An army reconnaissance unit needs a small wheeled robot that drives ahead of a patrol in a town, stops and looks round, so that nobody has to put their head round the corner first. An operator drives it by radio, watching its picture. One soldier carries it. The unit's own workshop will assemble and repair it with hand tools.

It runs on streets, yards and light rubble, in dust and on wet ground. The camera and the computers must be kept from the dust and spray that the wheels throw up. It must cross open ground quickly, turn round in an alley, and look over low walls and parked debris. The unit already stocks the drive batteries, and soldiers must be able to change them in the field without tools. Anyone beside the robot must be able to stop its drive by hand.

| Need | Target or limit |
|---|---|
| Number | 40 a year |
| Size, with aerial | at most 480 wide, 550 long, 550 mm high |
| Mass, ready to run | at most 8.5 kg |
| Speed on the level | at least 10 m/s |
| Slope, climbed continuously | 15° |
| Clearance under the belly, standing | at least 25 mm |
| Stone under one wheel, the others still on the ground | 25 mm |
| Turning circle, over the tyres | at most 2.4 m |
| Drive supply | 14.4 V, from stocked packs of 7.2 V, 3,000 mAh, 135 x 47 x 25 mm |
| Driving on a charge | at least 2 km |
| Camera and radio on a charge | at least 45 min |
| Lens height | at least 300 mm |
| Camera sweep | 140° to each side, end to end within 5 s |
| Camera tilt | 25° down to 75° up |
| Radio commands lost | braking begins within 1 s |

## Design

I size everything for the full 8.5 kg, or 83 N. On 15° the slope takes 21.6 N, and I allow 4 % of the weight, 3.3 N, for soft tyres on rough ground. With tyres 146 mm across that is 24.9 N x 0.073 m = 1.8 N m at the wheels. For knocks I let one wheel carry the whole weight with an equal side force; the stresses in arms and stub axles are still to be calculated.

**Turning in an alley**

Skid steering, on wheels or tracks, has the fewest parts. On dry tarmac, with friction near 1, turning four tyres on a 305 mm wheelbase takes 83 N x 0.1525 m = 12.7 N m. Across a 335 mm track that is 38 N a side, 76 N in all, three times what the slope needs. So the front wheels steer. With the inner one at 30° the rear inner wheel runs at 305 / tan 30° = 528 mm radius, and the outer front tyre sweeps a circle of about 1.9 m.

One 2 N m servo works a bellcrank and two tie rods. I estimate 0.7 N m for steering at a standstill. A kerb strike would break the servo's gears, so a sprung cam lies between. Its spring presses with about 145 N on flanks that rise 6.5 mm over 72°. That is 145 N x 6.5 mm / 1.257 rad = 0.75 N m before friction and about 1 N m with it: above steering, below the servo. Knocked from lock to lock, 56°, the spring presses with about 265 N and the cam passes about 1.8 N m. That is close to the servo's 2, so its maker must confirm what the gears bear. The rear knuckles are the same pieces, held by fixed links.

A stone under the middle of the front skid would lift a plain steering post by 0.5 mm and pinch the bellcrank, which could jam the steering at speed. So the post has a 10 mm journal, 0.4 mm longer than the crank's hub, and a 6 mm neck above it. The shoulder between them passes the push to the tub, and the crank stays free.

**Speed and slope from one ratio**

A 550 motor gives 0.06 N m at 28,000 rpm. The ratio is 84/19 x 32/22 x 37/13 = 18.3, so the tyres run at 11.7 m/s under rated load. One motor would need twice the ratio for the slope, and would then reach only 5.8 m/s. Two motors on one spur give 0.77 N m at the gearbox output. I count 0.7 after losses, which is 2.0 N m at the wheels.

Both axles are driven, each through an open differential. If one wheel lifts, the other axle still pulls. At stall the motors could put 2 x 0.4 x 4.42 = 3.5 N m into the gearbox, so a slipper clutch lets go at 1 N m. That caps the output at 1.5 N m. If one axle takes it all, each of its wheels gets 1.5 x 37/13 / 2 = 2.1 N m. The 13-tooth bevel pinion then carries about 260 N on 4.6 mm of face, roughly 250 MPa at the tooth root, so the bevel gears are bought hardened. The large spur is nylon, cut 0.4 module small, because damp and heat swell it between fixed centres.

**Keeping four tyres down**

Rigid axles would lift a wheel on a 25 mm stone. Double wishbones give about 60 mm of wheel travel, half each way. The half shaft runs down the middle of each corner, where a single damper would hit it, so two dampers straddle it. With 8 mm clips above them, their springs carry 19.5 N a wheel at mid stroke and 35 N at full bump. At 8.5 kg, less about 1.6 kg of wheels and arms, each wheel needs 17 N, so the body stands 6 mm above mid stroke. A wheel moves twice as far as its dampers, so 4 mm clips would set the body 8 mm lower and leave only about 21 mm under the front. The distance between a half shaft's joints changes by only 2 mm over the stroke, but its inner joint bends to 25° and its outer one, on lock, to about 35°. A sliding shaft with a universal joint at each end does both.

A printed tub carries the batteries and drive between the axle housings. Two 3 mm aluminium braces tie it to the skid plates below. Slotted cups and dogbones take the drive past the flexing tub.

**Looking round from 345 mm**

The camera turns and tilts inside a fixed clear dome. An open turret would need seals at both moving axes. Since ±140° is enough, I leave out slip rings: the wires lie in loose turns under the pan gear and pass up a 14 mm bore. A 25 x 37 mm bearing carries the turret.

Two like geared steppers of 0.013 N m do the work. Pan gets 0.013 x 60/17 = 0.046 N m before losses, and I count 0.028. Starting a turret of about 0.15 kg takes near 0.001 N m, and cable drag comes on top. Tilt gets 0.031 N m, counted as 0.02, against about 0.006 N m of lens overhang.

**Power, wiring and stopping**

One drive pack lies in each side of the tub, and the two are joined in series. They give about 31 A at the rating and 58 A when the clutch slips, so each has a 60 A fuse and 4 mm² leads. A contactor breaks this rail. The stop button on the roof and a relay on the control board lie in series with its coil. A third pack of the same cells, with a smaller plug, feeds computer, radio and camera, so a sagging drive battery does not cut the picture. One loom drops through a grommet in the deck, and the four leads to the cover have loops long enough for it to be lifted and unplugged.

**Making forty**

Arms, housings, tub and turret are printed from PA12 powder, which needs no moulds and takes hollows and bosses freely. In return, most bearing seats are milled, screws form their threads in 2.3 or 1.75 mm pilots, and the ball studs get brass inserts. Shafts, pins and dampers are turned. The deck, camera bracket and braces are laser-cut. The cover and collar are formed from ABS and the dome from PETG, so all three have sloping walls. The tyre needs a mould, for its 1.4 mm carcass and staggered lugs.

Differentials go into their split housings first, then half shafts, arms, dampers and knuckles. Gearbox and servo go into the tub, the axle modules join it, and skids, steering links, bumpers, packs and drive electrics follow. The deck comes with boards and camera already on it, then the cover, then the wheels. Four screws from below release the cover. A wheel comes off with one nut. Hand tools do for screws and pins, but the brass inserts need a hot tip and the deck's nuts a press, so those must come fitted.

**Check**

- **Size:** met, 427 x 486 x 497 mm at mid stroke, and about 10 mm taller as it stands.
- **Mass:** not shown yet. The budget is 7.0 kg and my piece-by-piece sum nearer 7.7 kg, under a tenth below the limit; the first one must be weighed.
- **Speed:** met by calculation, 11.7 m/s at rated load.
- **Slope:** to be tested. At 8.5 kg I have 2.0 N m against 1.8, and the losses in bevel gears, joints and seals must fit into that 9 %. If they don't, a 17-tooth motor pinion, with both motors set 0.8 mm closer to the spur, gives 12 % more pull and still 10.5 m/s.
- **Clearance:** met by calculation at full mass. Shared evenly it is 30 + 6 = 36 mm, but the front carries more and sits about 3 mm lower, and then the tyres sink the 3.6 mm to their foam, or more. That leaves about 29 mm in front; the tyres' give is to be tested.
- **Stone:** met. The four corners share the 25 mm, about 6 mm each, and at full mass even the front has about 33 mm of bump left, and the rear about 20 mm of droop.
- **Turning circle:** met, 1.9 m, if the tyres don't slip.
- **Supply and pack change:** supply met; the change needs no tools, but is to be tested. Two spring clips a side free the strap, and the pack lifts over a 2.5 mm lip. It passes the rear tyre by only 1 mm, with its leads tucked in.
- **Driving:** 3 Ah / 31 A is 348 s, or 4 km at 11.7 m/s; to be tested.
- **Camera and radio:** 19 W at 85 % converter efficiency draws 23 W from 21.6 Wh, about 57 min. Met with a fresh pack.
- **Lens and sweep:** met, at 345 mm, ±160°, and 280° in 3.5 s at 80°/s.
- **Tilt:** met, 30° down to 90° up.
- **Lost commands:** set to brake after 0.5 s; to be tested.
- **Stop by hand:** missed. The roof button cuts the drive at once, but the controller then has no power to brake, so a moving robot coasts, and on a slope it runs on.
- **Dust and spray:** foam gaskets close the cover; to be tested. The speed controller, receiver and contactor lie below the deck in the open tub, which I accept for cooling and access. Spray could short the first two and set the drive going, so both are bought sealed to IP67, with the controller's heat sink outside. The servo and the fan-cooled motors lie there too, unsealed: the servo must be replaced by a sealed one, and the motors' fan windows need a guard against spray and grit.

Two more weak spots are mine. There is no parking brake, so once the contactor opens the robot can roll on a slope. A spring-applied brake on the gearbox, fed from the drive packs through a relay that drops with the contactor, must give twice the slope's 21.6 N x 0.073 m = 1.6 N m at the wheels, to stop a robot coasting downhill too. On the input shaft that is 3.2 N m / (32/22 x 37/13) = 0.77 N m at 6,300 rpm, and one stop from full speed puts 580 J into the brake on the level. Down a 15° slope half of the brake's 43 N only balances the slope, so the stop takes 27 m and puts in twice as much, about 1,160 J. Which brake bears that, and how it fits between the motors, has to be worked out. At full bump the skid is about 1 mm off the ground before the tyres sink their 3.6 mm, so it strikes; longer bump stops must end the stroke sooner.

The model that follows doesn't have the brake, the longer stops, the sealed servo or the motors' guard yet, and that holds up its release.

design.py (build123d, millimetres) builds the pieces and their assembly, and ends with product, the parts list, where each made piece names the folder of its shop programs. Its other words: bodies: what moves as one, the first standing still; joins: how the copies of a body hold; joints: a tree, each at 0 in the pose drawn; loops: pins that close a linkage; couples: gears, screws, belts and cables; rolls: how it runs on the floor; springs: their two ends; cables: drawn only; order: each copy with the way it comes from, and how far; show: about six seconds of the product at work; along: threaded on before the wire is fixed; bends: pressed aside as the other moves; yearly: how many are made in a year; spec: the ratings, loads, sizes and flows of such a product; drives: what moves each axis; tools: tool points with their payload. Part 1 of 5:

FILE: design.py
"""Four-wheel camera scout: a twin-motor truck chassis under a formed shell, with a pan-tilt camera in a dome."""

import functools
import math
from collections import defaultdict

from build123d import *


# ---- Stance. x to the right, y rearward, z up. In an axle's own frame +y points to the middle of the vehicle.
WHEELBASE, TRACK, CAMBER = 305, 335, 3
TYRE_D, TYRE_W, TYRE_WALL, LUG_H, LUGS, CROWN = 146, 85, 1.4, 5, 18, 2
CARCASS_R, CARCASS_HALF, SHOULDER_R = TYRE_D / 2 - LUG_H, TYRE_W / 2 - 1.5, 9
AXLE_Z = 73.9
RIM_D, RIM_WALL, RIM_LIP = 90, 2, 3
FOAM_D, FOAM_W = 126, 74
SCRUB, BALL_SPAN, BALL_D = 31, 43, 11  # kingpin to the wheel's middle plane; between the pivot balls

# ---- Suspension
LOWER_PIVOT, UPPER_PIVOT = (25, 42.5), (32, 79)
STUD_OUT, STUD_BOSS, STUD_BOSS_D = 11, 20, 11  # how far a pivot ball stands out of its wishbone; length and diameter of the boss
LOWER_LUG, UPPER_LUG, ARM_HALF = 22, 25.2, 32  # half lengths along the hinge pins
PIN_D, CLIP_D, CLIP_T, CLIP_GROOVE, PIN_HEAD = 4, 3.2, 0.6, 0.7, (6.5, 1.2)
INSERTS = {4: (5, 8), 5: (6, 12)}  # by thread: the hole, which the insert is drawn to fill, and the length; its larger knurl melts into the wall
DAMPER_TOP, DAMPER_FOOT, DAMPER_Y, EYE_W = (45, 135), (60, 10), 16.5, 5.6  # the foot is in the lower arm's frame
SPARE_HOLES = [(41.5, 9.5), (46.8, 11.8), (53.5, 11.8)]
BUMP, DROOP = 15, -15  # 62 mm at the wheel, from the squeezed bump stops to the pistons on their floors; it is drawn at mid stroke, and stands 6 mm higher at full mass
DAMPER_SEAT, EYE_GROOVE, FOOT_LUGS = DAMPER_Y - 3, DAMPER_Y + 3, ((10, 13.5), (19.5, 23.6))  # along the damper pins
BODY_TOP, BODY_COLLAR, BODY_FLOOR, BODY_END, DAMPER_BORE = 8.5, 14, 42.5, 49, 9.5  # down from the upper eye
EYE_SEAT, EYE_TOP, ROD_FOOT, ROD_L, PISTON_H = 18, 19.5, 12, 52, 4  # up from the lower eye
CAP_SEAL = (12.5, 1.5)  # the recess that squeezes the cap's O-ring by a fifth
EYE_D, EYE_BORE, EYE_FLATS, CAP_FLATS, CAP_THREAD = 9, 4.1, 13, -5, 6.4
ROD_THREADS, TIE_THREAD = (5, 8), 12
PISTON_PORT = (1.2, 3.1)  # bore, and its distance from the axis
DAMPER_SPRING = dict(wire=1.2, outer=15.6, active_coils=8, free_length=68)  # 0.86 N/mm: a wheel carries 19.5 N at mid stroke and 35 N at full bump
PRELOAD_CLIP, BUMP_STOP = (12.2, 16, 8), (3, 8, 5)  # bore, outside, height; clips of other heights level the vehicle

# ---- Driveline
DIFF_Z, JOINT_X = 58, 37.5
RING_TEETH, PINION_TEETH, SIDE_TEETH, SPIDER_TEETH = 37, 13, 16, 10
CUP_SCREW_R, CUP_FACE, CUP_SHOULDER = 10.7, 6, 11.5
FORK_D, FORK_GAP, FORK_THROAT, FORK_BORE = 16, 9.2, 9, 2.05
SLIDE_D, SLIDE_FLATS, SLIDE_PLAY, SLIDE_FROM, SLEEVE_LAND = 8.6, 6.4, 0.12, 24, 44  # the half shaft slides in its sleeve on two greased flats; the hard anodising takes 0.05 of the play
YOKE_EAR, YOKE_PIN, YOKE_L, YOKE_GAP, EAR_R, YOKE_BORE, EAR_BORE = 6, 13.5, 18, 10.2, 4, 6.02, 5.45
HUB_FACE, HUB_L, HUB_PIN, HEX, HUB_NOSE = 30, 9, 35, 14, (8, 1)  # along the stub axle from the kingpin; 14 mm wheel hex
END_FLOAT, DOWEL_GRIP = 0.15, 0.02  # behind a bearing; how much a dowel's reamed hole is under its size
PINION_BEARINGS, PINION_SEAT, PINION_NOSE, HUB_SEAT, CUP_SEAT = (21, 35), 15, 41, 11.98, 19.05
PINION_FLOAT = 0.25  # the rib between the pinion's bearings is so much shorter than their distance; the teeth push the inner bearing against it
SHIM_T, CARRIER_FLOAT = 0.2, 0.05  # shims of 0.1 to 0.3 behind the pinion and beside the carrier set the bevel gears' mesh
DOWEL_D, DOWEL_DEPTH = 3, 7  # tight in one half of a housing, a slip fit in the other
DRIVE_CUP_PIN, DRIVE_CUP_FLOOR, DRIVE_CUP_L, DRIVE_CUP_BORES, DRIVE_CUP_SLOT = 6.5, 12, 23, (6.02, 8.1), (2.6, 8.5)  # from its nose; the slot's width and depth
DOGBONE_D, DOGBONE_BALL, DOGBONE_PIN, DOGBONE_TIP, DOGBONE_BLEND, DOGBONE_RING = 5, 8, (2.5, 12), 3.2, 25, (4, 2)  # the blend is the angle of the cone behind each ball
DOGBONE_SEAT = 4.6  # from a cup's floor to the middle of the ball, which squeezes a rubber ring there by a seventh, so that the shaft floats without rattling
BEARINGS = {"MR115": (5, 11, 4), "MR126": (6, 12, 4), "696": (6, 15, 5), "6800": (10, 19, 5), "6805": (25, 37, 7)}
GEAR_MODULE, OUTPUT_TEETH, IDLER_TEETH, INPUT_TEETH = 1, 32, 42, 22
SPUR_MODULE, SPUR_TEETH, MOTOR_TEETH, BACKLASH = 0.8, 84, 19, 0.1
SPUR_SHIFT = -0.4  # modules: the nylon spur is cut small, since damp and heat swell it between fixed centres
OUTPUT_BORE, IDLER_BORE, INPUT_BORE, SPUR_BORE, SPUR_SEAT, PINION_BORE = 6.02, 4.98, 5.02, 9, 10.98, 3.2
PINION_HUB, PINION_W = (12, 5.5), 7
IDLER_Z = DIFF_Z + GEAR_MODULE * (OUTPUT_TEETH + IDLER_TEETH) / 2
INPUT_Z = IDLER_Z + GEAR_MODULE * (IDLER_TEETH + INPUT_TEETH) / 2
MOTOR_X = SPUR_MODULE * (SPUR_TEETH + MOTOR_TEETH) / 2
CASE_HALF, CASE_ROOM, GEAR_W, GEAR_PIN = 14, 9, 8, 13
CASE_SCREWS = [(x, z) for x in (-16.5, 16.5) for z in (42.5, 122)]
PLATE_DOWELS, CASE_DOWEL = [(-16.5, 130), (16.5, 130)], (16.5, 72)  # the upper two locate the motor plate as well
CASE_FEET, SENSOR_WAY = (13, 21), (-7, -38)
SPEED_SENSOR, SPEED_GAP = (-GEAR_MODULE * OUTPUT_TEETH / 2, DIFF_Z), 0.5  # it faces the side of the output gear's teeth on their pitch circle
SPEED_FACE = 1 - CASE_ROOM - SPEED_GAP
PINION_CUP = PINION_BEARINGS[1] + BEARINGS["696"][2]
PINION_RIB = (PINION_BEARINGS[0] + BEARINGS["696"][2], PINION_BEARINGS[1] - PINION_FLOAT)
OUTPUT_PIN, PINION_PIN = CASE_HALF - 1 + DRIVE_CUP_PIN, PINION_CUP + DRIVE_CUP_PIN
CENTRE_SHAFT = (CASE_HALF - 1 + DRIVE_CUP_FLOOR + DOGBONE_SEAT, WHEELBASE / 2 - PINION_CUP - DRIVE_CUP_FLOOR - DOGBONE_SEAT)  # the middles of its balls
CASE_BORES = [(DIFF_Z, OUTPUT_TEETH, 12), (IDLER_Z, IDLER_TEETH, 11), (INPUT_Z, INPUT_TEETH, 11)]  # height, the gear's teeth, bearing seat
PLATE_T, PLATE_LOW, LOBE_R, HUMP_R, COVER_D = 4, 109.5, 25.5, 37, 19
PLATE_SCREWS = [(side * x, z) for side in (-1, 1) for x, z in ((15, 137), (17.5, 114))]
COVER_SCREWS = [(-61, 129), (61, 129)]
MOTOR_D, MOTOR_L, MOTOR_SHAFT, MOTOR_BOSS, MOTOR_SEAT, MOTOR_HOLES = 36, 57, 3.175, 13, 13.1, 25  # 550 can
SLIPPER_D, SLIPPER_L, SLIPPER_FLAT, PAD_T, SPUR_W, SPUR_SEAT_L = 36, 10.5, 1.9, 1, 6, 5
PAD_BORE, SLIPPER_BORE = 20, (5.1, 2)  # the plates' bore and its flat
SLIPPER_SPRING = dict(wire=1.8, outer=11.2, active_coils=3, free_length=13.5, fitted_length=11)  # ends ground

# ---- Axle modules
SKID_Z, SKID_T, SKID_HALF, SKID_END = 30, 3, 23.5, 126
BULK_X, BULK_Y, BULK_TOP = 18.5, 34, 86
BULK_SCREWS = [(-26, 50), (-26, 68), (27, 43), (27, 71)]
BULK_DOWELS = [(-27, 59), (26, 80)]
MOUNT_SCREWS = [(x, z) for x in (-11, 11) for z in (41, 79)]
TOWER_SCREWS = [(x, y) for x in (-10, 10) for y in (-16, 16)]
SKID_SCREWS = [(x, y) for x in (-17, 17) for y in (-15, 15)]
SHELF_Y, SHELF_Z, SHELF_SCREW_X = 43, 72, 10
RAMP = [(-44, SKID_Z), (-64, 36), (-70, 52), (-80, 86)]
RAMP_BACK = [(-43.5, SKID_Z + SKID_T), (-61.5, 38.4), (-67, 52.8), (-76.8, BULK_TOP)]
RAMP_SCREWS, RAMP_SEAT = [(-18.5, 46), (18.5, 46)], -66
BUMPER_HALF, BUMPER_Y, RAIL_D, RAILS, WEBS = 73, -86, 8.6, (90.8, 104.3), ((19.5, 11), (52, 9))
BUMPER_SCREWS = [(-19, -58), (19, -58)]
BUMPER_TOP = BULK_TOP + 4.5
POST_X, POST_D, POST_SOCKET, TOWER_TOP = DAMPER_TOP[0], 7, (7.05, 128, 148), 141  # the socket's bore, floor and mouth
RANGER, RANGER_WALL, RANGER_FOOT, TOWER_WAY = (13, 120), (-79.5, -76.5), 3, 12

# ---- Steering
LINK_Z, LINK_NECK, LINK_L = 47.5, 6.5, 17
STEER_ARM, STEER_BOSS = (-6, 29), 9
CRANK_Y, CRANK_BALL, CRANK_ARM, CRANK_SEAT, STEER = 74.5, (9, -25), 20, 37, 28  # the inner wheel turns 30 degrees
CRANK_HUB, CRANK_JOURNAL, CRANK_NECK, CRANK_THREAD, CRANK_TOP = 10, 10, 6, 6.5, 52.5  # the journal is longer than the hub, so its shoulder passes a push on the skid to the tub
ANCHOR_SCREW = (0, CRANK_Y + CRANK_ARM)
SERVO_X, SERVO_HOLES = 44, [(x, y) for x in (-14.65, 34.85) for y in (-5, 5)]  # standard servo
SERVO_SEAT, SAVER_D, HORN_D, HORN_HOLE_R = 95, 18, 20, 7
HORN_PEG, HORN_PEG_H = (2.8, 2.2), 2.2  # oval: close in the horn's holes along their circle, where they drive, and free across it
SAVER_POST, SAVER_PLAY, SAVER_FOOT, SAVER_SPLINE = 10, 0.3, 38, 43  # the post and the cam's journal; their running play; the cam's foot and the floor of its spline
CAM_RISE, CAM_SPAN, CAM_GAP = 6.5, 72, 0.5  # each flank rises so far over so many degrees: more than from lock to lock, so the arm always slides back
GUARD_R, GUARD_SCREWS = (10.7, 13.7), [(30, -93), (58, -93), (62, -64)]
SAVER_SPRING = dict(wire=2.4, outer=19, active_coils=3, free_length=24.5, fitted_length=18.5)  # ends ground; it holds the saver shut while steering at a standstill

# ---- Tub
TUB_Z, TUB_FLOOR, TUB_RIM, TUB_WALL = 78, 81, 100, 2.5
TUB_PLAN = [(22, 118), (30, 104), (78, 97), (87, 87)]
BRACE_X, BRACE_T, BRACE_TOP_Y, BRACE_LOW = 22, 3, 35, (33, 38)
PACK, PACK_R, PACK_AT, PACK_LIP = (47, 135, 25), 8, (60.75, 11), 2.5  # six sub-C cells
STRAP_X, STRAP_SPAN, STRAP_T, PLUG_AT, PLUG_W = 76, 144, 3, (-27, 124), 13
STRAP_Z, STRAP_FLANGE, STRAP_PAD = 110, 93, (8, 110, 6)  # its underside; the foot of its outer flange; its foam pad, which a pack squeezes by a third
R_CLIP_D, R_CLIP_L, R_CLIP_PIN = 1.6, 36, 6  # DIN 11024: wire, length, and the post that it grips
FUSE, FUSE_AT = (32, 13, 12), (42, -98.5, 118)  # the holder's body, and the middle of its seat
ESC_Y, ESC_SCREWS = -70, [(-12, -27), (12, 27)]
RECEIVER, RECEIVER_AT, CONTACTOR, CONTACTOR_AT = (30, 22, 14), (-67.5, -76.5), (26, 26, 25), (-37, -75.5, TUB_FLOOR + 2)

# ---- Deck and shell
DECK_Z, DECK_T, DECK = 170, 2, (192, 336)
SHELL_T, SHELL_DRAFT = 1.6, 3.9
FLANGE, FLANGE_Z, WALL, WALL_Z, ROOF_Z = (200, 344), (165, 175.5), (183, 327), 180, 238
STEP_Y, STEP_Z, ROOF_HOLE = 62, 271, 120
SHELL_BLOCKS = [(x, y) for x in (-83, 83) for y in (-103, 103)]
AERIAL_AT, AERIAL_BLOCK, BLOCK_TOP, AERIAL_TIP = (68, 120), (65.5, 31, 40), 299, 497
BLOCK_SCREWS = [(AERIAL_BLOCK[0], AERIAL_AT[1] + y) for y in (-14, 14)]
AERIAL_FOOT, AERIAL_HOLE = BLOCK_TOP + 1.8, 12
COLLAR_FOOT, COLLAR_TOP, COLLAR_T, RING_D, RING_SCREW_R = (88, 243.5), (64.3, 269.5), 1.5, 167, 76
ROOF_GASKET, GASKET_ROOM = (161, RING_D, 3), 2  # closed-cell foam, squeezed by a third
DOME_R, DOME_CENTRE, DOME_DRAFT, DOME_LIP, DOME_T = 51, 350, 7.2, 261, 1.2
SWITCH_AT, SWITCH_BOX, JACK_X, GLAND_Y = (73.5, -60, 149.5), ((50, 75.5), (-88, -51)), 62, -70
SWITCH_SCREWS, SWITCH_COVER_SCREWS, NUT_RELIEF = [(66, -81), (66, -58)], [(-84, 163.5), (-55, 163.5)], 2.5  # the relief clears a clinch nut under the deck
STOP_AT, STOP_HOLE, STOP_RISE = (10, 135), 16.2, 27  # on the raised roof, behind the camera and clear of the wheels
DECK_GASKET, DECK_GASKET_INSET = (5, 6), 1  # width and height of closed-cell foam, whose outer edge the shell's ledge squeezes by a quarter
DECK_GROMMET, SHELL_SCREW_HOLE = (22, 14, 27, 2), 4.5  # the grommet's hole, bore, outside and flange: plugs pass the bare hole, then it is wrapped round the loom
LOOM_AT, LOOM_D, LOOM_HOLE, MOUNT_HOLE, MOUNT_FLANGE, CLINCH_HOLE = (0, -80), 13.4, 16, 8, 1.5, 4.2
GROMMET_PLAY = 0.1  # a grommet takes a hole up to 0.2 over its size, and none under
MOUNT_WASHER, TOP_WASHER = (5.3, 15, 1.2), (3.2, 12, 1)  # they back the whole of each rubber mount, so that it is only ever squeezed
CAGE_Y, CAGE_EARS, CAGE_EAR_T = -120, [(64, -30), (-64, 30)], 2.5
BOARD_T, SPACER_H = 1.6, 5
BOARDS = {  # middle, size
    "Control board": ((-15, 40), (90, 56)),
    "Regulator board": ((0, -35), (70, 50)),
    "Computer": ((-25, 110), (100, 72)),
}
MODULES = {"Radio": (53, 112), "Modem": (53, 42)}
ROOF_UNITS = {"GPS receiver": (-35, 110), "Compass": (25, 92)}
MODULE, MODULE_EARS = (40, 50, 14), 29
CAMERA_BOARD, CAMERA_BOARD_AT, CAMERA_BOARD_Z = (64, 44), (0, 0), 239
SOCKETS = {  # the middle of each upright keyed socket on its board
    "Regulator board": {"pack": (-14, -17), "switch": (20, -12), "camera": (-15, 20), "control": (0, 20), "computer": (15, 20)},
    "Control board": {"left ranger": (-31, -22), "right ranger": (-19.5, -22), "speed": (-9, -22), "receiver": (1.5, -22), "drive": (12, -22), "contactor": (21.3, -22), "supply": (31.3, -22),
                      "compass": (-27, 22), "camera": (-12, 22), "computer": (2, 22), "gps": (17, 22), "stop": (30, 22)},
    "Camera board": {"supply": (-17, 16), "link": (-5, 16), "pan": (12, 16), "tilt": (12, -16), "tilt home": (1, -16), "lamp": (-8, -16), "pan home": (-17, -16)},
}
SOCKET_H = 6

# ---- Camera
CAMERA_Y, TILT_Z = -40, 345
BRACKET, BRACKET_T, BRACKET_FOOT = (84, 90), 2, 15
BRACKET_SCREWS = [(x, CAMERA_Y + y) for x in (-51.5, 51.5) for y in (-37, 37)]
BRACKET_WAY = (-24, 32)  # for the camera's cables
BASE_Z, BASE_R, BASE_SHOULDER, BASE_TOP, FLOOR_T, BASE_SCREW_R = 230, 57, 272.5, 285, 3, 51
TRIANGLE = [(-24, -27), (24, -27), (0, 27)]  # camera bracket with sides of 59, 59 and 48
TURRET_R, TURRET_FOOT, HOOD_WALL, SLOT_HALF, SILL_Z = 44.5, 288.3, 1.8, 22, 309.5
BULGE_END, BULGE_WALL = 49.3, 1  # from the pan axis; the end wall is thin, to pass between the tilt motor and the dome
HOOD_SCREWS = [(x, y) for x in (-13, 13) for y in (-37, 37)]
HEAD_R, HEAD_HALF, BEZEL_D, BEZEL_SEAT = 44, 21, 37, 39.5
LAMP, LAMP_DROP, LAMP_FOOT = (2, 5, 7), 21.7, 30.5  # an upright slit under the lens
LID_R, LID_T, SENSOR_Y = 36, 3, -15
CHEEK, PAN_JOURNAL, PAN_BORE, TILT_JOURNAL, PAN_GEAR_Z, CAMERA_GEAR_W = (21.4, 24.2), 25, 14, 16, 271.8, 5
PAN_SEAT, PAN_SHOULDER, PAN_PILOT, PAN_BEARING_Z = 36.98, 28.5, 1.5, BASE_TOP - BEARINGS["6805"][2]
CABLE_JOURNAL, JOURNAL_PILOT, JOURNAL_BORE, JOURNAL_SCREW_R, JOURNAL_END = 22, 14, 11.5, 8.7, 26.5  # the hollow tilt journal, which plugs pass
HOME_SENSOR, HOME_SKIN, MAGNET, PAN_HOME, TILT_HOME = (5, 8), 0.8, (3, 2), (-30, 0), (-12, -23)  # each magnet faces its sensor when the camera looks level ahead
CAMERA_MODULE, STEPPER_TEETH, PAN_TEETH, TILT_TEETH = 0.8, 17, 60, 41
PAN_SCREW_R, TILT_SCREW_R, LID_SCREWS, SENSOR_SCREWS = 9.75, 5, [(27, -14), (27, 14)], [(-13, -13), (13, 13)]
STEPPER_CAN, STEPPER_H, STEPPER_OFFSET, STEPPER_EARS, STEPPER_GAP = 24, 16, 8, 31, 2.5
STEPPER_SHAFT, STEPPER_SLOT = (5, 3), (6.5, 2.96)  # diameter and flats, and the pinion's tight slot on them
PAN_CENTRES = CAMERA_MODULE * (STEPPER_TEETH + PAN_TEETH) / 2
TILT_CENTRES = CAMERA_MODULE * (STEPPER_TEETH + TILT_TEETH) / 2
TILT_GEAR_X = CHEEK[1] + 0.3 + CAMERA_GEAR_W
PAN, TILT = (-160, 160), (-30, 90)
TILT_STOP_R, CHEEK_WAY = 17, TURRET_FOOT + 5.5
STOP_R = 37  # radius of the pan stop

PILOT, SMALL_PILOT, CLEAR, SMALL_CLEAR = 2.3, 1.75, 3.4, 2.4  # pilot and clearance holes for 2.9 and 2.2 mm thread-forming screws
X, Y, Z = Vector(1, 0, 0), Vector(0, 1, 0), Vector(0, 0, 1)
ADD, CUT, KEEP = Mode.ADD, Mode.SUBTRACT, Mode.INTERSECT
SIDES = (-1, 1)

# ---- Places that follow from the sizes, in the frame of an axle
HUB_OUT = Vector(math.cos(math.radians(CAMBER)), 0, math.sin(math.radians(CAMBER)))
HUB_UP = HUB_OUT.cross(Y)
KINGPIN = Vector(TRACK / 2, 0, AXLE_Z) - HUB_OUT * SCRUB
LOWER_BALL, UPPER_BALL = (KINGPIN + HUB_UP * (side * BALL_SPAN / 2) for side in SIDES)
LOWER_HINGE, UPPER_HINGE, DAMPER_HEAD = (Vector(x, 0, z) for x, z in (LOWER_PIVOT, UPPER_PIVOT, DAMPER_TOP))
LOWER_WAY, UPPER_WAY = (LOWER_BALL - LOWER_HINGE).normalized(), (UPPER_BALL - UPPER_HINGE).normalized()
LOWER_L, UPPER_L = (LOWER_BALL - LOWER_HINGE).length, (UPPER_BALL - UPPER_HINGE).length
LOWER_STUD, UPPER_STUD = (Vector(HUB_OUT.dot(way), 0, HUB_OUT.dot(way.cross(Y))) for way in (LOWER_WAY, UPPER_WAY))  # studs lie in line with the knuckle's sockets
LOWER_MOUTH, UPPER_MOUTH = X * LOWER_L - LOWER_STUD * STUD_OUT, X * UPPER_L - UPPER_STUD * STUD_OUT
LOWER_TIP, UPPER_TIP = round(LOWER_L - STUD_OUT - 1), round(UPPER_L - STUD_OUT - 1)
DAMPER_EYE = LOWER_HINGE + LOWER_WAY * DAMPER_FOOT[0] + LOWER_WAY.cross(Y) * DAMPER_FOOT[1]
DAMPER_L = (DAMPER_HEAD - DAMPER_EYE).length
SPRING_SEAT = BODY_COLLAR + 2 + PRELOAD_CLIP[2]
SPRING_L = DAMPER_L - SPRING_SEAT - EYE_SEAT
OUTER_LINK = KINGPIN + HUB_OUT * STEER_ARM[0] + Y * STEER_ARM[1] - HUB_UP * (STEER_BOSS + LINK_NECK)
INNER_LINK = Vector(CRANK_BALL[0], CRANK_Y + CRANK_BALL[1], LINK_Z)
TIE_ROD_L = round((OUTER_LINK - INNER_LINK).length - 2 * (LINK_L - 8))
SERVO_Y = CRANK_Y - WHEELBASE / 2
SPLINE_END, SAVER_TOP = SERVO_SEAT + 2.5 - 15.4, LINK_Z + LINK_NECK + 4
HORN_FACE, SAVER_SEAT, SAVER_WASHER = SPLINE_END - 2.1, SAVER_TOP + SAVER_SPRING["fitted_length"], (10.2, SAVER_D, 0.5)
DECK_TOP = DECK_Z + DECK_T
POST_SEAT = DECK_Z - MOUNT_FLANGE - MOUNT_WASHER[2]
POST_TOP = DECK_TOP + MOUNT_FLANGE - 0.5  # the upper washer lands here, with the rubber mount squeezed by a sixth
SLIPPER_Y = CASE_HALF - 1 + SLIPPER_L
SPUR_Y = SLIPPER_Y + PAD_T

# ---- Turned outlines: (diameter, place along the axis)
PIN_GROOVE, PIN_TIP = ARM_HALF + 0.2, 2.3
FOOT_GROOVE = FOOT_LUGS[0][0] - 0.2 - CLIP_GROOVE
CAP_SEAT, CAP_L, CAP_KEY = 3, 7.5, 4
PIVOT_CAP = [(11, CAP_SEAT), (12, CAP_SEAT + 0.5), (12, CAP_SEAT + CAP_L - 0.5), (11, CAP_SEAT + CAP_L)]
CAP_CONE = (BALL_D / 2 + 0.05) * math.sqrt(2)
BALL_SHANK, BALL_NECK, BALL_TOP, BALL_SOCKET = STUD_OUT + INSERTS[5][1], 4.2, 5, (2.5, 3, 4.5)
BALL_RELIEF = (4, 2)  # root diameter and width of the round undercut at the end of the thread
BALL_STUD = [(3.8, -BALL_SHANK), (5, 0.6 - BALL_SHANK), (5, -STUD_OUT), (7.5, -STUD_OUT), (7.5, 1 - STUD_OUT), (BALL_NECK, 4 - STUD_OUT), (BALL_NECK, 0)]  # the collar seats on the wishbone
BUSH_D, BUSH_SEAT, BUSH_L = 14, 2.2, 8.8
PIVOT_BUSH = [(BUSH_D - 0.8, 0), (BUSH_D, 0.4), (BUSH_D, BUSH_L)]
STUB = [(5.4, 9.3), (6, 9.6), (6, 39.5), (5, 40), (5, 50.4), (3.8, 51)]
YOKE = [(FORK_D, YOKE_L - 1.6), (FORK_D - 1, YOKE_L - 1), (8, YOKE_L - 1), (8, YOKE_L)]
JOINT_BLOCK_D, JOINT_BORE, JOINT_PIN_L, OUTPUT_L = 8.8, 4, 15, 2 * (CASE_HALF - 1 + DRIVE_CUP_FLOOR)
JOINT_BLOCK, OUTPUT_SHAFT = ([(d - 2 * edge, -length / 2), (d, edge - length / 2), (d, length / 2 - edge), (d - 2 * edge, length / 2)]
                             for d, length, edge in ((JOINT_BLOCK_D, JOINT_BLOCK_D, 0.5), (6, OUTPUT_L, 0.4)))
JOINT_PIN = [(3.2, -JOINT_PIN_L / 2), (JOINT_BORE - 0.04, 0.4 - JOINT_PIN_L / 2), (JOINT_BORE - 0.04, JOINT_PIN_L / 2), (5.2, JOINT_PIN_L / 2), (5.2, JOINT_PIN_L / 2 + 1)]
JOINT_PIN_SLOT = (1, 0.6)  # width and depth
HALF_SHAFT = [(FORK_D, 12), (11.5, 17), (11.5, SLIDE_FROM), (SLIDE_D, SLIDE_FROM), (SLIDE_D, 65), (SLIDE_D - 2, 66)]
SHAFT_SLEEVE, SLEEVE_RELIEF = [(FORK_D, 12), (15, 30), (14, 45), (14, 67.7), (13.4, 68)], 9
JOINT_BUSH, JOINT_BUSH_BORE = [(7, 4.45), (7, 4.95), (5.4, 4.95), (5.4, JOINT_PIN_L / 2 - 0.3), (4.8, JOINT_PIN_L / 2)], 4.05
OUTPUT_PINS = (-OUTPUT_PIN, GEAR_PIN - CASE_ROOM, OUTPUT_PIN)
DRIVE_CUP = [(8, 0), (8, 1.5), (10, 2), (10, 10), (12, 11), (12, DRIVE_CUP_L - 0.3), (11.4, DRIVE_CUP_L)]  # its nose touches a bearing's inner ring only, and the tie rods pass under its neck
DOGBONE_CONE = (DOGBONE_BALL * math.cos(math.radians(DOGBONE_BLEND)), DOGBONE_BALL / 2 * math.sin(math.radians(DOGBONE_BLEND)))
DOGBONE_END = [(math.sqrt(DOGBONE_BALL ** 2 - 4 * DOGBONE_TIP ** 2), -DOGBONE_TIP), DOGBONE_CONE,
               (DOGBONE_D, DOGBONE_CONE[1] + (DOGBONE_CONE[0] - DOGBONE_D) / 2 / math.tan(math.radians(DOGBONE_BLEND)))]  # inward from the middle of a ball
DAMPER_BODY = [(11, -BODY_TOP), (12, -BODY_TOP - 0.5), (12, CAP_SEAL[1] - BODY_COLLAR), (10.9, CAP_SEAL[1] - BODY_COLLAR), (10.9, -BODY_COLLAR), (16, -BODY_COLLAR),
               (16, -BODY_COLLAR - 2), (12, -BODY_COLLAR - 2), (12, -BODY_END + 0.5), (11, -BODY_END)]
DAMPER_CAP = [(15.4, -BODY_COLLAR), (16, 0.3 - BODY_COLLAR), (16, CAP_FLATS - 0.6), (14.8, CAP_FLATS), (EYE_D, CAP_FLATS), (EYE_D, EYE_D / 2, 4)]
DAMPER_END = [(EYE_D, -EYE_D / 2, 4), (EYE_D, EYE_SEAT - 3.5), (15.6, EYE_SEAT - 1.5), (15.6, EYE_SEAT), (13, EYE_SEAT), (13, EYE_TOP - 0.6), (11.8, EYE_TOP)]
SEAL_D, SEAL_FLOOR, ROD_WAY, GUIDE_D, GUIDE_L, GUIDE_BORE = 5.6, BODY_FLOOR + 1.5, 3.2, 7, 3.2, 3.1
ROD_GUIDE = [(GUIDE_D + 0.03, 0), (GUIDE_D + 0.03, GUIDE_L - 0.3), (GUIDE_D - 0.5, GUIDE_L)]  # knurled
PISTON = [(DAMPER_BORE - 0.1, 0), (DAMPER_BORE - 0.1, PISTON_H - 0.3), (DAMPER_BORE - 0.7, PISTON_H)]
CARRIER_JOURNAL = [(12, 10), (12, CUP_SHOULDER - SHIM_T), (10, CUP_SHOULDER - SHIM_T), (10, 16.2), (9.4, 16.5)]
DIFF_CUP = [(25.4, -CUP_FACE), (26, -CUP_FACE + 0.3), (26, 9), (24, 10), *CARRIER_JOURNAL]
CUP_BORE, CUP_SEAL, CUP_JOURNAL, CUP_THREAD, GASKET_T = 16.6, (7.7, 1.4), 6.06, 6.5, 0.5
SEAL_LEAD, SEAL_LEAD_ANGLE, SEAL_LEAD_R = 0.9, 20, 0.5  # an O-ring's lead-in to ISO 3601-2, whose mouth is wider than the free ring
CUP_SEAL_SEAT = [(CUP_SEAL[0] + 2 * SEAL_LEAD * math.tan(math.radians(SEAL_LEAD_ANGLE)), CUP_FACE), (CUP_SEAL[0], CUP_FACE + SEAL_LEAD, SEAL_LEAD_R),
                 (CUP_SEAL[0], CUP_FACE + SEAL_LEAD + CUP_SEAL[1])]
POST = [(POST_D - 1, POST_SOCKET[1]), (POST_D, POST_SOCKET[1] + 0.5), (POST_D, POST_SEAT), (5, POST_SEAT), (5, POST_TOP - 0.3), (4.4, POST_TOP)]
POST_PIN_WAY = PIN_D + 0.2
HANGER_Z = CRANK_SEAT + CRANK_HUB + 0.5
CRANK_POST = [(14, SKID_Z + SKID_T), (14, CRANK_SEAT), (CRANK_JOURNAL, CRANK_SEAT), (CRANK_JOURNAL, HANGER_Z - 0.1), (CRANK_NECK, HANGER_Z - 0.1),
              (CRANK_NECK, CRANK_TOP - 0.6), (CRANK_NECK - 1.2, CRANK_TOP)]
SLIPPER_PLATE = [(SLIPPER_D, 0), (SLIPPER_D, 2), (SLIPPER_D - 1, 2.5), (7, 2.5), (7, SLIPPER_L - 0.3), (6.4, SLIPPER_L)]
INPUT_END, INPUT_THREAD, INPUT_FLAT = 54, 10, CASE_HALF - 1
INPUT_SHAFT = [(4.2, -INPUT_FLAT), (5, 0.4 - INPUT_FLAT), (5, INPUT_END - 0.6), (3.8, INPUT_END)]
PAN_HUB = [(d, PAN_BEARING_Z - PAN_GEAR_Z + z) for d, z in ((PAN_SHOULDER, PAN_GEAR_Z + CAMERA_GEAR_W - PAN_BEARING_Z), (PAN_SHOULDER, 0), (PAN_JOURNAL - 0.04, 0),
                                                            (PAN_JOURNAL - 0.04, PAN_PILOT - 0.3), (PAN_JOURNAL - 0.6, PAN_PILOT))]
BEZEL = [(32.4, -3.5), (33, -3.2), (33, 0), (BEZEL_D, 0), (BEZEL_D, 1.7), (BEZEL_D - 1.6, 2.5)]  # ends ahead of the lens, which slides out sideways with the lid
BEZEL_BORE = [(32, 2.5), (30, 1), (25, 1), (22, -1.5), (18, -1.5), (14.4, -3), (14.4, -3.5)]


# ================================================================ Features

def outline(points, plane=Plane.XY):
    """A closed outline through (u, v) corners; a third number rounds that corner."""
    with BuildSketch(plane) as sketch:
        Polygon(*[p[:2] for p in points], align=None)
        for u, v, radius in (p for p in points if len(p) > 2 and p[2]):
            fillet(sketch.vertices().sort_by_distance((u, v, 0))[0], radius)
    return sketch.sketch


def prism(axis, points, low, high, mode=ADD):
    """An outline in (y, z), (x, z) or (x, y), extruded along "x", "y" or "z"."""
    plane, way = {"x": (Plane.YZ.offset(low), X), "y": (Plane.XZ.offset(-low), Y), "z": (Plane.XY.offset(low), Z)}[axis]
    return extrude(outline(points, plane), high - low, dir=way, mode=mode)


def corners(us, vs, radius=0):
    return [(us[0], vs[0], radius), (us[1], vs[0], radius), (us[1], vs[1], radius), (us[0], vs[1], radius)]


def span(half, middle=0):
    return middle - half, middle + half


def mirrored(points):
    """An outline that is symmetric about u = 0, from its right half."""
    return [*points, *[(-p[0], *p[1:]) for p in reversed(points) if p[0]]]


def block(xs, ys, zs, radius=0, mode=ADD):
    """A box between limits, with its upright edges rounded."""
    return prism("z", corners(sorted(xs), sorted(ys), radius), *sorted(zs), mode)


def rod(d, start, end, mode=ADD):
    run = Vector(end) - Vector(start)
    return add(Solid.make_cylinder(d / 2, run.length, Plane(start, z_dir=run)), mode=mode)


def hole(d, mouth, way, depth):
    return rod(d, mouth, Vector(mouth) + Vector(way) * depth, CUT)


def lead_in(d, mouth, way, edge=0.4):
    """A chamfer at the mouth of a hole."""
    add(Solid.make_cone(d / 2 + edge, d / 2 - edge, 2 * edge, Plane(mouth, z_dir=way)), mode=CUT)


def countersink(mouth, way, depth, head=6.2):
    """For a 3 mm screw with a 90 degree head."""
    add(Solid.make_cone(head / 2, CLEAR / 2, (head - CLEAR) / 2, Plane(mouth, z_dir=way)), mode=CUT)
    hole(CLEAR, mouth, way, depth)


def dowel_bore(tight):
    return DOWEL_D + (-DOWEL_GRIP if tight else DOWEL_GRIP)


def dowel_hole(tight, mouth, way, depth):
    hole(dowel_bore(tight), mouth, way, depth)


def insert_hole(size, mouth, way):
    """For a heat-set insert, with room beyond it for the screw's tip."""
    d, length = INSERTS[size]
    hole(d, mouth, way, length)
    hole(size + 0.3, mouth, way, length + 3)


def turned(points, plane=Plane.XY, mode=ADD):
    """A solid of revolution about the plane's z, through (diameter, z) corners; a third number rounds that corner."""
    half = [(0, points[0][1]), *[(p[0] / 2, *p[1:]) for p in points if p[0]], (0, points[-1][1])]
    section = outline(half, Plane(plane.origin, plane.x_dir, -plane.y_dir))
    return revolve(section, Axis(plane.origin, plane.z_dir), mode=mode)


def drilled(d, z, depth, way=-1):
    """A drilled hole on the z axis, with the point of a 118 degree drill."""
    turned([(d, z), (d, z + way * depth), (0, z + way * (depth + 0.3 * d))], mode=CUT)


def hexagon(flats):
    return [(flats / math.sqrt(3) * math.cos(math.radians(a)), flats / math.sqrt(3) * math.sin(math.radians(a))) for a in range(0, 360, 60)]


def polar(radius, angle):
    return radius * math.cos(math.radians(angle)), radius * math.sin(math.radians(angle))


def half_tooth(module, teeth, radius, backlash):
    """Half the angle, in degrees, of a 20 degree involute tooth at a radius."""
    involute = lambda a: math.tan(a) - a
    pitch, pressure = module * teeth / 2, math.radians(20)
    roll = math.acos(min(pitch * math.cos(pressure) / radius, 1))
    return math.degrees((math.pi * module / 2 - backlash) / (2 * pitch) + involute(pressure) - involute(roll))


def gear_outline(module, teeth, z=0, shift=0):
    """Involute spur teeth, the first one on +x."""
    pitch = module * teeth / 2
    root, tip = pitch - (1.25 - shift) * module, pitch + (1 + shift) * module
    thinning = BACKLASH - 2 * shift * module * math.tan(math.radians(20))
    foot = max(root, pitch * math.cos(math.radians(20)))
    radii = (foot, (foot + tip) / 2 - 0.15 * module, tip)
    flank = [(r, half_tooth(module, teeth, r, thinning)) for r in radii]
    edges = []
    for k in range(teeth):
        at = lambda r, a: Vector(*polar(r, 360 * k / teeth + a), z)
        edges += [Edge.make_three_point_arc(*[at(r, side * a) for r, a in flank]) for side in SIDES]
        edges += [Edge.make_line(at(tip, -flank[2][1]), at(tip, flank[2][1])), Edge.make_line(at(root, flank[0][1]), at(root, 360 / teeth - flank[0][1]))]
        if foot > root:
            edges += [Edge.make_line(at(root, side * flank[0][1]), at(foot, side * flank[0][1])) for side in SIDES]
    return Face(Wire(edges))


def bevel_teeth(module, teeth, mate, face, back):
    """A straight bevel gear with stub teeth about z: apex at the origin, first tooth on +x, back at z = back."""
    cone = math.atan2(teeth, mate)
    pitch, height, virtual = module * teeth / 2, module * mate / 2, teeth / math.cos(cone)
    toe = 1 - face / math.hypot(pitch, height)
    heel = lambda h: (pitch + h * module * math.cos(cone), height - h * module * math.sin(cone))
    width = lambda h: (r := module * (virtual / 2 + h)) * math.sin(math.radians(half_tooth(module, virtual, r, 0.16 * module)))
    flank = [(heel(h)[0], width(h), heel(h)[1]) for h in (-1.35, -0.35, 0.2, 0.8)]
    section = [Vector(p) for p in flank] + [Vector(x, -y, z) for x, y, z in reversed(flank)]
    tooth = Solid.make_loft([Wire.make_polygon([p * f for p in section]) for f in (toe, 1)], ruled=True)
    r, z = heel(-1.1)
    turned([(2 * r * (toe - 0.02), z * (toe - 0.02)), (2 * r * 1.01, z * 1.01), (2 * r * 1.01, back)])
    with PolarLocations(0, teeth):
        add(tooth)


def board_holes(name):
    (x, y), (w, h) = BOARDS.get(name, (CAMERA_BOARD_AT, CAMERA_BOARD))
    return [(x + sx * (w / 2 - 4), y + sy * (h / 2 - 4)) for sx in SIDES for sy in SIDES]


# ================================================================ Wheels

def tyre_section(radius, half, shoulder, inner, crown=CROWN):
    with BuildSketch(Plane.XZ) as section:
        with BuildLine():
            Polyline((radius - crown, half), (inner, half), (inner, -half), (radius - crown, -half))
            ThreePointArc((radius - crown, -half), (radius, 0), (radius - crown, half))
        make_face()
        fillet(section.vertices().group_by(Axis.X)[-1], shoulder)
    return section.sketch


def tyre_room():
    return tyre_section(CARCASS_R - TYRE_WALL, CARCASS_HALF - TYRE_WALL, SHOULDER_R - TYRE_WALL, RIM_D / 2 - 1)


@functools.cache
def tyre_tread():
    """The carcass, not yet hollow, with its two staggered rows of chevron lugs."""
    spine = [(-7, -0.6), (5, 27), (9, 45)]
    with BuildPart() as lug:
        for height, half in ((58, 10.5), (TYRE_D / 2 + 1, 3.2)):
            with BuildSketch(Plane.YZ.offset(height)):
                with BuildLine():
                    ahead, behind = ([(u + side * half, v) for u, v in spine] for side in SIDES)
                    ThreePointArc(*ahead)
                    ThreePointArc(*behind)
                    Line(ahead[0], behind[0])
                    Line(ahead[-1], behind[-1])
                make_face()
        loft(ruled=True)
        revolve(tyre_section(TYRE_D / 2, TYRE_W / 2, 5, 59.5, CROWN * 0.6), Axis.Z, mode=KEEP)
    other = lug.part.mirror(Plane.XY)
    with BuildPart() as tread:
        revolve(tyre_section(CARCASS_R, CARCASS_HALF, SHOULDER_R, RIM_D / 2), Axis.Z)
        with PolarLocations(0, LUGS):
            add(lug.part)
        with PolarLocations(0, LUGS, start_angle=180 / LUGS):
            add(other)
    return tread.part


def make_tyre():
    with BuildPart() as tyre:
        add(tyre_tread())
        revolve(tyre_room(), Axis.Z, mode=CUT)
    return tyre.part


def make_foam_insert():
    with BuildPart() as foam:
        Cylinder(FOAM_D / 2, FOAM_W)
        Hole(RIM_D / 2)
    return foam.part


def make_rim():
    """About z, from the wheel's middle plane outward. Spokes"""
    edge, seat, bore = CARCASS_HALF + 1.2, HUB_FACE + HUB_L - SCRUB, RIM_D - 2 * RIM_WALL
    with BuildPart() as rim:
        lip = RIM_D + 2 * RIM_LIP
        turned([(lip, -edge), (lip, -CARCASS_HALF), (RIM_D - 0.1, -CARCASS_HALF), (RIM_D - 0.1, CARCASS_HALF), (lip, CARCASS_HALF), (lip, edge)])
        Hole(bore / 2)
        dish = [(0, seat - 6), (12, seat - 6), (12, seat + 1), (bore / 2 + 1, seat + 18), (bore / 2 + 1, seat + 22), (11, seat + 3.5), (0, seat + 3.5)]
        revolve(outline(dish, Plane.XZ), Axis.Z)
        for angle in range(0, 360, 60):
            window = [(*polar(17, angle), 2), (*polar(41, angle - 21), 3), (*polar(41, angle + 21), 3)]
            prism("z", window, 0, edge, CUT)
        prism("z", hexagon(HEX + 0.3), seat - 6, seat, CUT)  # 14 mm wheel hex
        hole(6.4, (0, 0, seat), Z, 5)
        hole(3, (-RIM_D, 0, -20), X, 2 * RIM_D)  # the tyre breathes through these
    return rim.part


def make_stub_axle():
    with BuildPart() as axle:
        turned(STUB)
        for z in (YOKE_PIN, HUB_PIN):
            hole(2, (-4, 0, z), X, 8)
    return axle.part


def make_hex_hub():
    with BuildPart() as hub:
        prism("z", hexagon(HEX), HUB_NOSE[1], HUB_L)
        rod(HUB_NOSE[0], (0, 0, END_FLOAT), (0, 0, HUB_NOSE[1]))  # bears on the inner ring only
        Hole(3)
        hole(2, (0, -HEX, HUB_PIN - HUB_FACE), Y, 2 * HEX)
    return hub.part


# ================================================================ Suspension

def make_lower_wishbone():
    """From its hinge pin along x to the pivot ball."""
    under, over = -7, 4
    with BuildPart() as arm:
        plan = [(0, -ARM_HALF), (9, -ARM_HALF, 8), (LOWER_TIP - 8, -5.5, 10), (LOWER_TIP, -4.5)]
        prism("z", [*plan, *[(p[0], -p[1], *p[2:]) for p in reversed(plan)]], under, over)
        rod(10, (0, -ARM_HALF, 0), (0, ARM_HALF, 0))
        rod(STUD_BOSS_D, LOWER_MOUTH, LOWER_MOUTH - LOWER_STUD * STUD_BOSS)
        block((-8, 10), span(LOWER_LUG + 0.3), span(8), 2, CUT)
        prism("x", mirrored([(7, 0.5, 6), (15, over + 1)]), 9, 17, CUT)  # clears the inner joint at full bump
        prism("z", [(16, -22, 2), (33, -16.5, 2), (33, 16.5, 2), (16, 22, 2)], under, over, CUT)
        prism("z", [(38, -8, 2), (68, -8, 2), (80, 0, 2), (68, 8, 2), (38, 8, 2)], under, over, CUT)
        lug = [(36, over), (38, 13, 3), (45, 16.3, 8), (58, 16.3, 5), (64.5, 13, 4), (65.5, over)]
        for side in SIDES:  # each damper's foot lies between two lugs
            block((lug[0][0], lug[-1][0]), (side * FOOT_LUGS[0][0], side * FOOT_LUGS[1][1]), (-1, over))
            for ys in FOOT_LUGS:
                prism("y", lug, *sorted(side * y for y in ys))
        for x, z in SPARE_HOLES:
            hole(2.6, (x, -ARM_HALF, z), Y, 2 * ARM_HALF)
        hole(PIN_D + 0.25, (0, -ARM_HALF, 0), Y, 2 * ARM_HALF)
        hole(PIN_D + 0.2, (DAMPER_FOOT[0], -ARM_HALF, DAMPER_FOOT[1]), Y, 2 * ARM_HALF)
        for side in SIDES:
            lead_in(PIN_D + 0.2, (DAMPER_FOOT[0], side * FOOT_LUGS[1][1], DAMPER_FOOT[1]), Y * -side)
        insert_hole(5, LOWER_MOUTH, -LOWER_STUD)
    return arm.part


def make_upper_wishbone():
    """Both dampers pass through its window."""
    under, over, inner = -3.2, 3.2, UPPER_LUG + 0.3
    with BuildPart() as arm:
        plan = [(0, -ARM_HALF), (50, -ARM_HALF, 22), (UPPER_TIP - 9, -4.5, 8), (UPPER_TIP, -3.5)]
        prism("z", [*plan, *[(p[0], -p[1], *p[2:]) for p in reversed(plan)]], under, over)
        rod(8.6, (0, -ARM_HALF, 0), (0, ARM_HALF, 0))
        rod(STUD_BOSS_D, UPPER_MOUTH, UPPER_MOUTH - UPPER_STUD * STUD_BOSS)
        block((-8, 9), span(inner), span(8), 2, CUT)
        prism("z", [(15, -inner, 3), (49, -inner, 10), (71, -7, 4), (71, 7, 4), (49, inner, 10), (15, inner, 3)], -8, 8, CUT)
        hole(PIN_D + 0.25, (0, -ARM_HALF, 0), Y, 2 * ARM_HALF)
        insert_hole(5, UPPER_MOUTH, -UPPER_STUD)
    return arm.part


def grooved_pin(low, high, grooves, head=False):
    """With a groove for an E-clip above each of the given places"""
    notches = [corner for z in grooves for corner in ((PIN_D, z), (CLIP_D, z), (CLIP_D, z + CLIP_GROOVE), (PIN_D, z + CLIP_GROOVE))]
    top = [(PIN_D, high), (PIN_HEAD[0], high), (PIN_HEAD[0], high + PIN_HEAD[1])] if head else [(PIN_D, high - 0.3), (PIN_D - 0.6, high)]
    with BuildPart() as pin:
        turned([(PIN_D - 0.6, low), (PIN_D, low + 0.3), *notches, *top])
    return pin.part


def make_hinge_pin():
    return grooved_pin(*span(PIN_GROOVE + PIN_TIP), (-PIN_GROOVE - CLIP_GROOVE, PIN_GROOVE))


def make_tower_pin():
    return grooved_pin(*span(EYE_GROOVE + PIN_TIP), (-EYE_GROOVE - CLIP_GROOVE, EYE_GROOVE))


def make_foot_pin():
    """Its head stops on the outer lug; its groove then lies just beyond the inner one."""
    return grooved_pin(FOOT_GROOVE - 1.6, FOOT_LUGS[1][1], (FOOT_GROOVE,), head=True)


def make_knuckle():
    """x runs out along the axle from the kingpin. Turned over, it fits the other side"""
    with BuildPart() as knuckle:
        turned([(27, 1), (27, 11), (23, 19), (18, 22), (18, HUB_FACE)], Plane.YZ)
        prism("y", [(1, -20), (11, -20), (24, -7), (24, 7), (11, 20), (1, 20)], -2.5, 2.5)
        block((1, 11), span(6), span(BALL_SPAN / 2))
        prism("z", [(1, 10), (11, 10), (9, 19, 6), (STEER_ARM[0] + 2, STEER_ARM[1] + 3.5), (STEER_ARM[0] - 2, STEER_ARM[1] - 3.5), (1, 15, 4)], -7, 7)
        rod(8.5, (*STEER_ARM, -STEER_BOSS), (*STEER_ARM, STEER_BOSS))
        for side in SIDES:
            z = side * BALL_SPAN / 2
            turned([(15, -4.2), (18, -2), (18, BUSH_SEAT + BUSH_L)], Plane((0, 0, z), Y, X))
            hole(BALL_D + 0.25, (0, 0, z), X, BUSH_SEAT)
            hole(BUSH_D + 0.1, (BUSH_SEAT, 0, z), X, 25)
            with Locations(Location((0, 0, z), (0, 90, 0))):
                Sphere(BALL_D / 2 + 0.1, mode=CUT)
            turned([(11.6, -4.2), (9.4, -3.1), (9.4, 0)], Plane((0, 0, z), Y, X), CUT)  # the stud swings in this mouth
        seat = HUB_FACE - 4
        turned([(21, 0), (21, 9.5), (17.5, 11), (17.5, YOKE_L), (12.6, YOKE_L), (HUB_SEAT, YOKE_L + 0.3), (HUB_SEAT, YOKE_L + 4), (10, YOKE_L + 4),
                (10, seat), (HUB_SEAT, seat), (HUB_SEAT, HUB_FACE - 0.3), (12.6, HUB_FACE)], Plane.YZ, CUT)
        hole(3.2, (*STEER_ARM, STEER_BOSS), -Z, 2 * STEER_BOSS)
    return knuckle.part


def make_pivot_ball():
    with BuildPart() as ball:
        Sphere(BALL_D / 2)
        turned(BALL_STUD)
        root, width = BALL_RELIEF
        with Locations((0, 0, -STUD_OUT - width / 2)):
            Torus((root + width) / 2, width / 2, mode=CUT)
        block(span(BALL_D), span(BALL_D), (BALL_TOP, BALL_D), mode=CUT)
        flats, depth, pilot = BALL_SOCKET
        drilled(flats, BALL_TOP, pilot)
        prism("z", hexagon(flats), BALL_TOP - depth, BALL_TOP, CUT)
    return ball.part


def make_pivot_bush():
    """Gives the knuckle a fine thread for the cap"""
    with BuildPart() as bush:
        turned(PIVOT_BUSH)
        Hole(6)
    return bush.part


def make_pivot_cap():
    """z = 0 is the middle of the ball"""
    with BuildPart() as cap:
        turned(PIVOT_CAP)
        turned([(2 * (CAP_CONE - CAP_SEAT), CAP_SEAT), (0, CAP_CONE)], mode=CUT)
        prism("z", hexagon(CAP_KEY), CAP_SEAT, CAP_SEAT + CAP_L, CUT)
    return cap.part


def damper_eye(flats_end):
    """Two flats and the hole for a pin, through the rounded end of a turned piece."""
    for side in SIDES:
        block(span(EYE_D), (side * EYE_W / 2, side * EYE_D), (flats_end, math.copysign(EYE_D, -flats_end)), mode=CUT)
    hole(EYE_BORE, (0, -EYE_W / 2, 0), Y, EYE_W)

def make_damper_cap():
    with BuildPart() as cap:
        turned(DAMPER_CAP)
        hole(CAP_SEAL[0], (0, 0, -BODY_COLLAR), Z, CAP_SEAL[1])
        hole(12, (0, 0, -BODY_COLLAR), Z, CAP_THREAD)
        hole(11.25, (0, 0, -BODY_COLLAR), Z, CAP_THREAD + 1.5)
        damper_eye(CAP_FLATS)
    return cap.part


def make_damper_body():
    with BuildPart() as body:
        turned(DAMPER_BODY)
        hole(DAMPER_BORE, (0, 0, -BODY_TOP), -Z, BODY_FLOOR - BODY_TOP)
        Hole(ROD_WAY / 2)
        hole(SEAL_D, (0, 0, -BODY_END), Z, BODY_END - SEAL_FLOOR)
        hole(GUIDE_D, (0, 0, -BODY_END), Z, GUIDE_L)
    return body.part


def make_rod_guide():
    with BuildPart() as guide:
        turned(ROD_GUIDE)
        Hole(GUIDE_BORE / 2)
    return guide.part


def hanging_rod(d, length):
    """From z = 0 downward, with its ends pointed for threads."""
    with BuildPart() as bar:
        turned([(0.72 * d, -length), (d, 0.14 * d - length), (d, -0.14 * d), (0.72 * d, 0)])
    return bar.part


def make_damper_rod():
    return hanging_rod(3, ROD_L)


def make_damper_piston():
    with BuildPart() as piston:
        turned(PISTON)
        Hole(1.5)
        with PolarLocations(PISTON_PORT[1], 2):
            Hole(PISTON_PORT[0] / 2)
    return piston.part


def make_damper_eye():
    with BuildPart() as eye:
        turned(DAMPER_END)
        drilled(2.5, EYE_TOP, ROD_THREADS[1] + 2)
        hole(3, (0, 0, EYE_TOP), -Z, ROD_THREADS[1])
        damper_eye(EYE_FLATS)
    return eye.part


def coil(wire, outer, fitted_length, **_):
    with BuildPart() as spring:
        rod(outer, (0, 0, 0), (0, 0, fitted_length))
        Hole(outer / 2 - wire)
    return spring.part


def make_preload_clip():
    bore, outside, height = PRELOAD_CLIP
    with BuildPart() as clip:
        add(ring(bore, outside, height))
        prism("z", mirrored([(5.6, 0), (5.6, 3), (8, outside / 2)]), 0, height, CUT)  # snaps over the damper's body
    return clip.part


def make_damper_spring():
    return coil(**DAMPER_SPRING, fitted_length=SPRING_L)


# ================================================================ Half shafts and differentials

def fork(shank, gap, bore):
    """Two ears on a turned shank: the joint's middle at the origin, its pin along y, the shank toward +z."""
    prism("y", corners(span(EAR_R), (0, FORK_THROAT)), *span(FORK_D))
    rod(2 * EAR_R, (0, -FORK_D, 0), (0, FORK_D, 0))
    block(span(FORK_D), span(FORK_D), (FORK_THROAT, shank[-1][1]))
    turned([(FORK_D, -FORK_D), *shank], mode=KEEP)
    block(span(FORK_D), span(gap / 2), (-FORK_D, FORK_THROAT), mode=CUT)
    hole(bore, (0, -9, 0), Y, 18)


def make_yoke():
    with BuildPart() as yoke:
        fork(YOKE, YOKE_GAP, EAR_BORE)
        turned([(YOKE_BORE, FORK_THROAT), (YOKE_BORE, YOKE_L - 0.3), (YOKE_BORE + 0.6, YOKE_L)], mode=CUT)
        hole(2, (-9, 0, YOKE_PIN), X, 18)
    return yoke.part


def make_half_shaft():
    with BuildPart() as shaft:
        fork(HALF_SHAFT, FORK_GAP, FORK_BORE)
        for side in SIDES:
            block((side * SLIDE_FLATS / 2, side * SLIDE_D), span(SLIDE_D), (SLIDE_FROM, HALF_SHAFT[-1][1]), mode=CUT)
    return shaft.part


def make_shaft_sleeve():
    end = SHAFT_SLEEVE[-1][1]
    with BuildPart() as sleeve:
        fork(SHAFT_SLEEVE, FORK_GAP, FORK_BORE)
        drilled(SLEEVE_RELIEF, FORK_THROAT, SLEEVE_LAND - FORK_THROAT, 1)
        with BuildSketch(Plane.XY.offset(SLEEVE_LAND)):
            Circle((SLIDE_D + SLIDE_PLAY) / 2)
            Rectangle(SLIDE_FLATS + SLIDE_PLAY, FORK_D, mode=KEEP)
        extrude(amount=end - SLEEVE_LAND, mode=CUT)
    return sleeve.part


def make_joint_block():
    with BuildPart() as joint:
        turned(JOINT_BLOCK)
        Hole(JOINT_BORE / 2)
        hole(2 - DOWEL_GRIP, (-5, 0, 0), X, 10)
    return joint.part


def make_joint_bush():
    with BuildPart() as bush:
        turned(JOINT_BUSH)
        Hole(JOINT_BUSH_BORE / 2)
    return bush.part


def make_joint_pin():
    """Its head stops on a bush, and a driver in its slot turns the cross hole into line"""
    (width, depth), top = JOINT_PIN_SLOT, JOINT_PIN[-1][1]
    with BuildPart() as pin:
        turned(JOINT_PIN)
        hole(2, (-5, 0, 0), X, 10)
        block(span(5), span(width / 2), (top - depth, top), mode=CUT)
    return pin.part


CUP_SCREWS = [polar(CUP_SCREW_R, angle) for angle in range(45, 360, 90)]


def make_differential_cup():
    with BuildPart() as cup:
        turned(DIFF_CUP)
        hole(CUP_BORE, (0, 0, -CUP_FACE), Z, 2 * CUP_FACE)
        turned(CUP_SEAL_SEAT, mode=CUT)
        Hole(CUP_JOURNAL / 2)
        hole(2.5 - DOWEL_GRIP, (-14, 0, 0), X, 28)
        for x, y in CUP_SCREWS:
            hole(2, (x, y, -CUP_FACE), Z, CUP_THREAD)
            hole(1.6, (x, y, -CUP_FACE), Z, CUP_THREAD + 2)
    return cup.part


def make_cup_gasket():
    with BuildPart() as gasket:
        add(ring(CUP_BORE, DIFF_CUP[1][0], GASKET_T))
        with Locations(*CUP_SCREWS):
            Hole(1.1)
    return gasket.part


def make_ring_gear():
    with BuildPart() as gear:
        bevel_teeth(1, RING_TEETH, PINION_TEETH, 4.6, CUP_SHOULDER - 1)
        hole(26.4, (0, 0, 0), Z, CUP_FACE + GASKET_T)
        rod(CUP_BORE - 0.4, (0, 0, CUP_FACE), (0, 0, CUP_FACE + GASKET_T))
        turned(CARRIER_JOURNAL)
        turned(CUP_SEAL_SEAT, mode=CUT)
        Hole(CUP_JOURNAL / 2)
        for x, y in CUP_SCREWS:
            hole(2.2, (x, y, 0), Z, 12)
            hole(4.2, (x, y, CUP_FACE + 2.4), Z, 3)
    return gear.part


def make_bevel_pinion():
    with BuildPart() as pinion:
        bevel_teeth(1, PINION_TEETH, RING_TEETH, 4.6, 20)
        shoulder, end = PINION_BEARINGS[0] - SHIM_T, PINION_CUP + DRIVE_CUP_FLOOR
        turned([(8, 20), (8, shoulder), (6, shoulder), (6, end - 0.4), (5.2, end)])
        hole(2, (-4, 0, PINION_PIN), X, 8)
    return pinion.part


def make_side_gear():
    end = JOINT_X - FORK_THROAT - 0.3
    with BuildPart() as gear:
        bevel_teeth(0.8, SIDE_TEETH, SPIDER_TEETH, 2.6, CUP_FACE - 0.1)
        hub, hub_end = CUP_SEAL[0] - 0.5, CUP_FACE + SEAL_LEAD - 0.1  # keeps the O-ring out of its lead-in
        turned([(hub, CUP_FACE - 0.1), (hub, hub_end), (6, hub_end), (6, end - 0.4), (5.2, end)])
        hole(2, (-4, 0, JOINT_X - YOKE_PIN), X, 8)
    return gear.part


def make_spider_gear():
    with BuildPart() as gear:
        bevel_teeth(0.8, SPIDER_TEETH, SIDE_TEETH, 2.6, 7.5)
        Hole(1.28)
    return gear.part
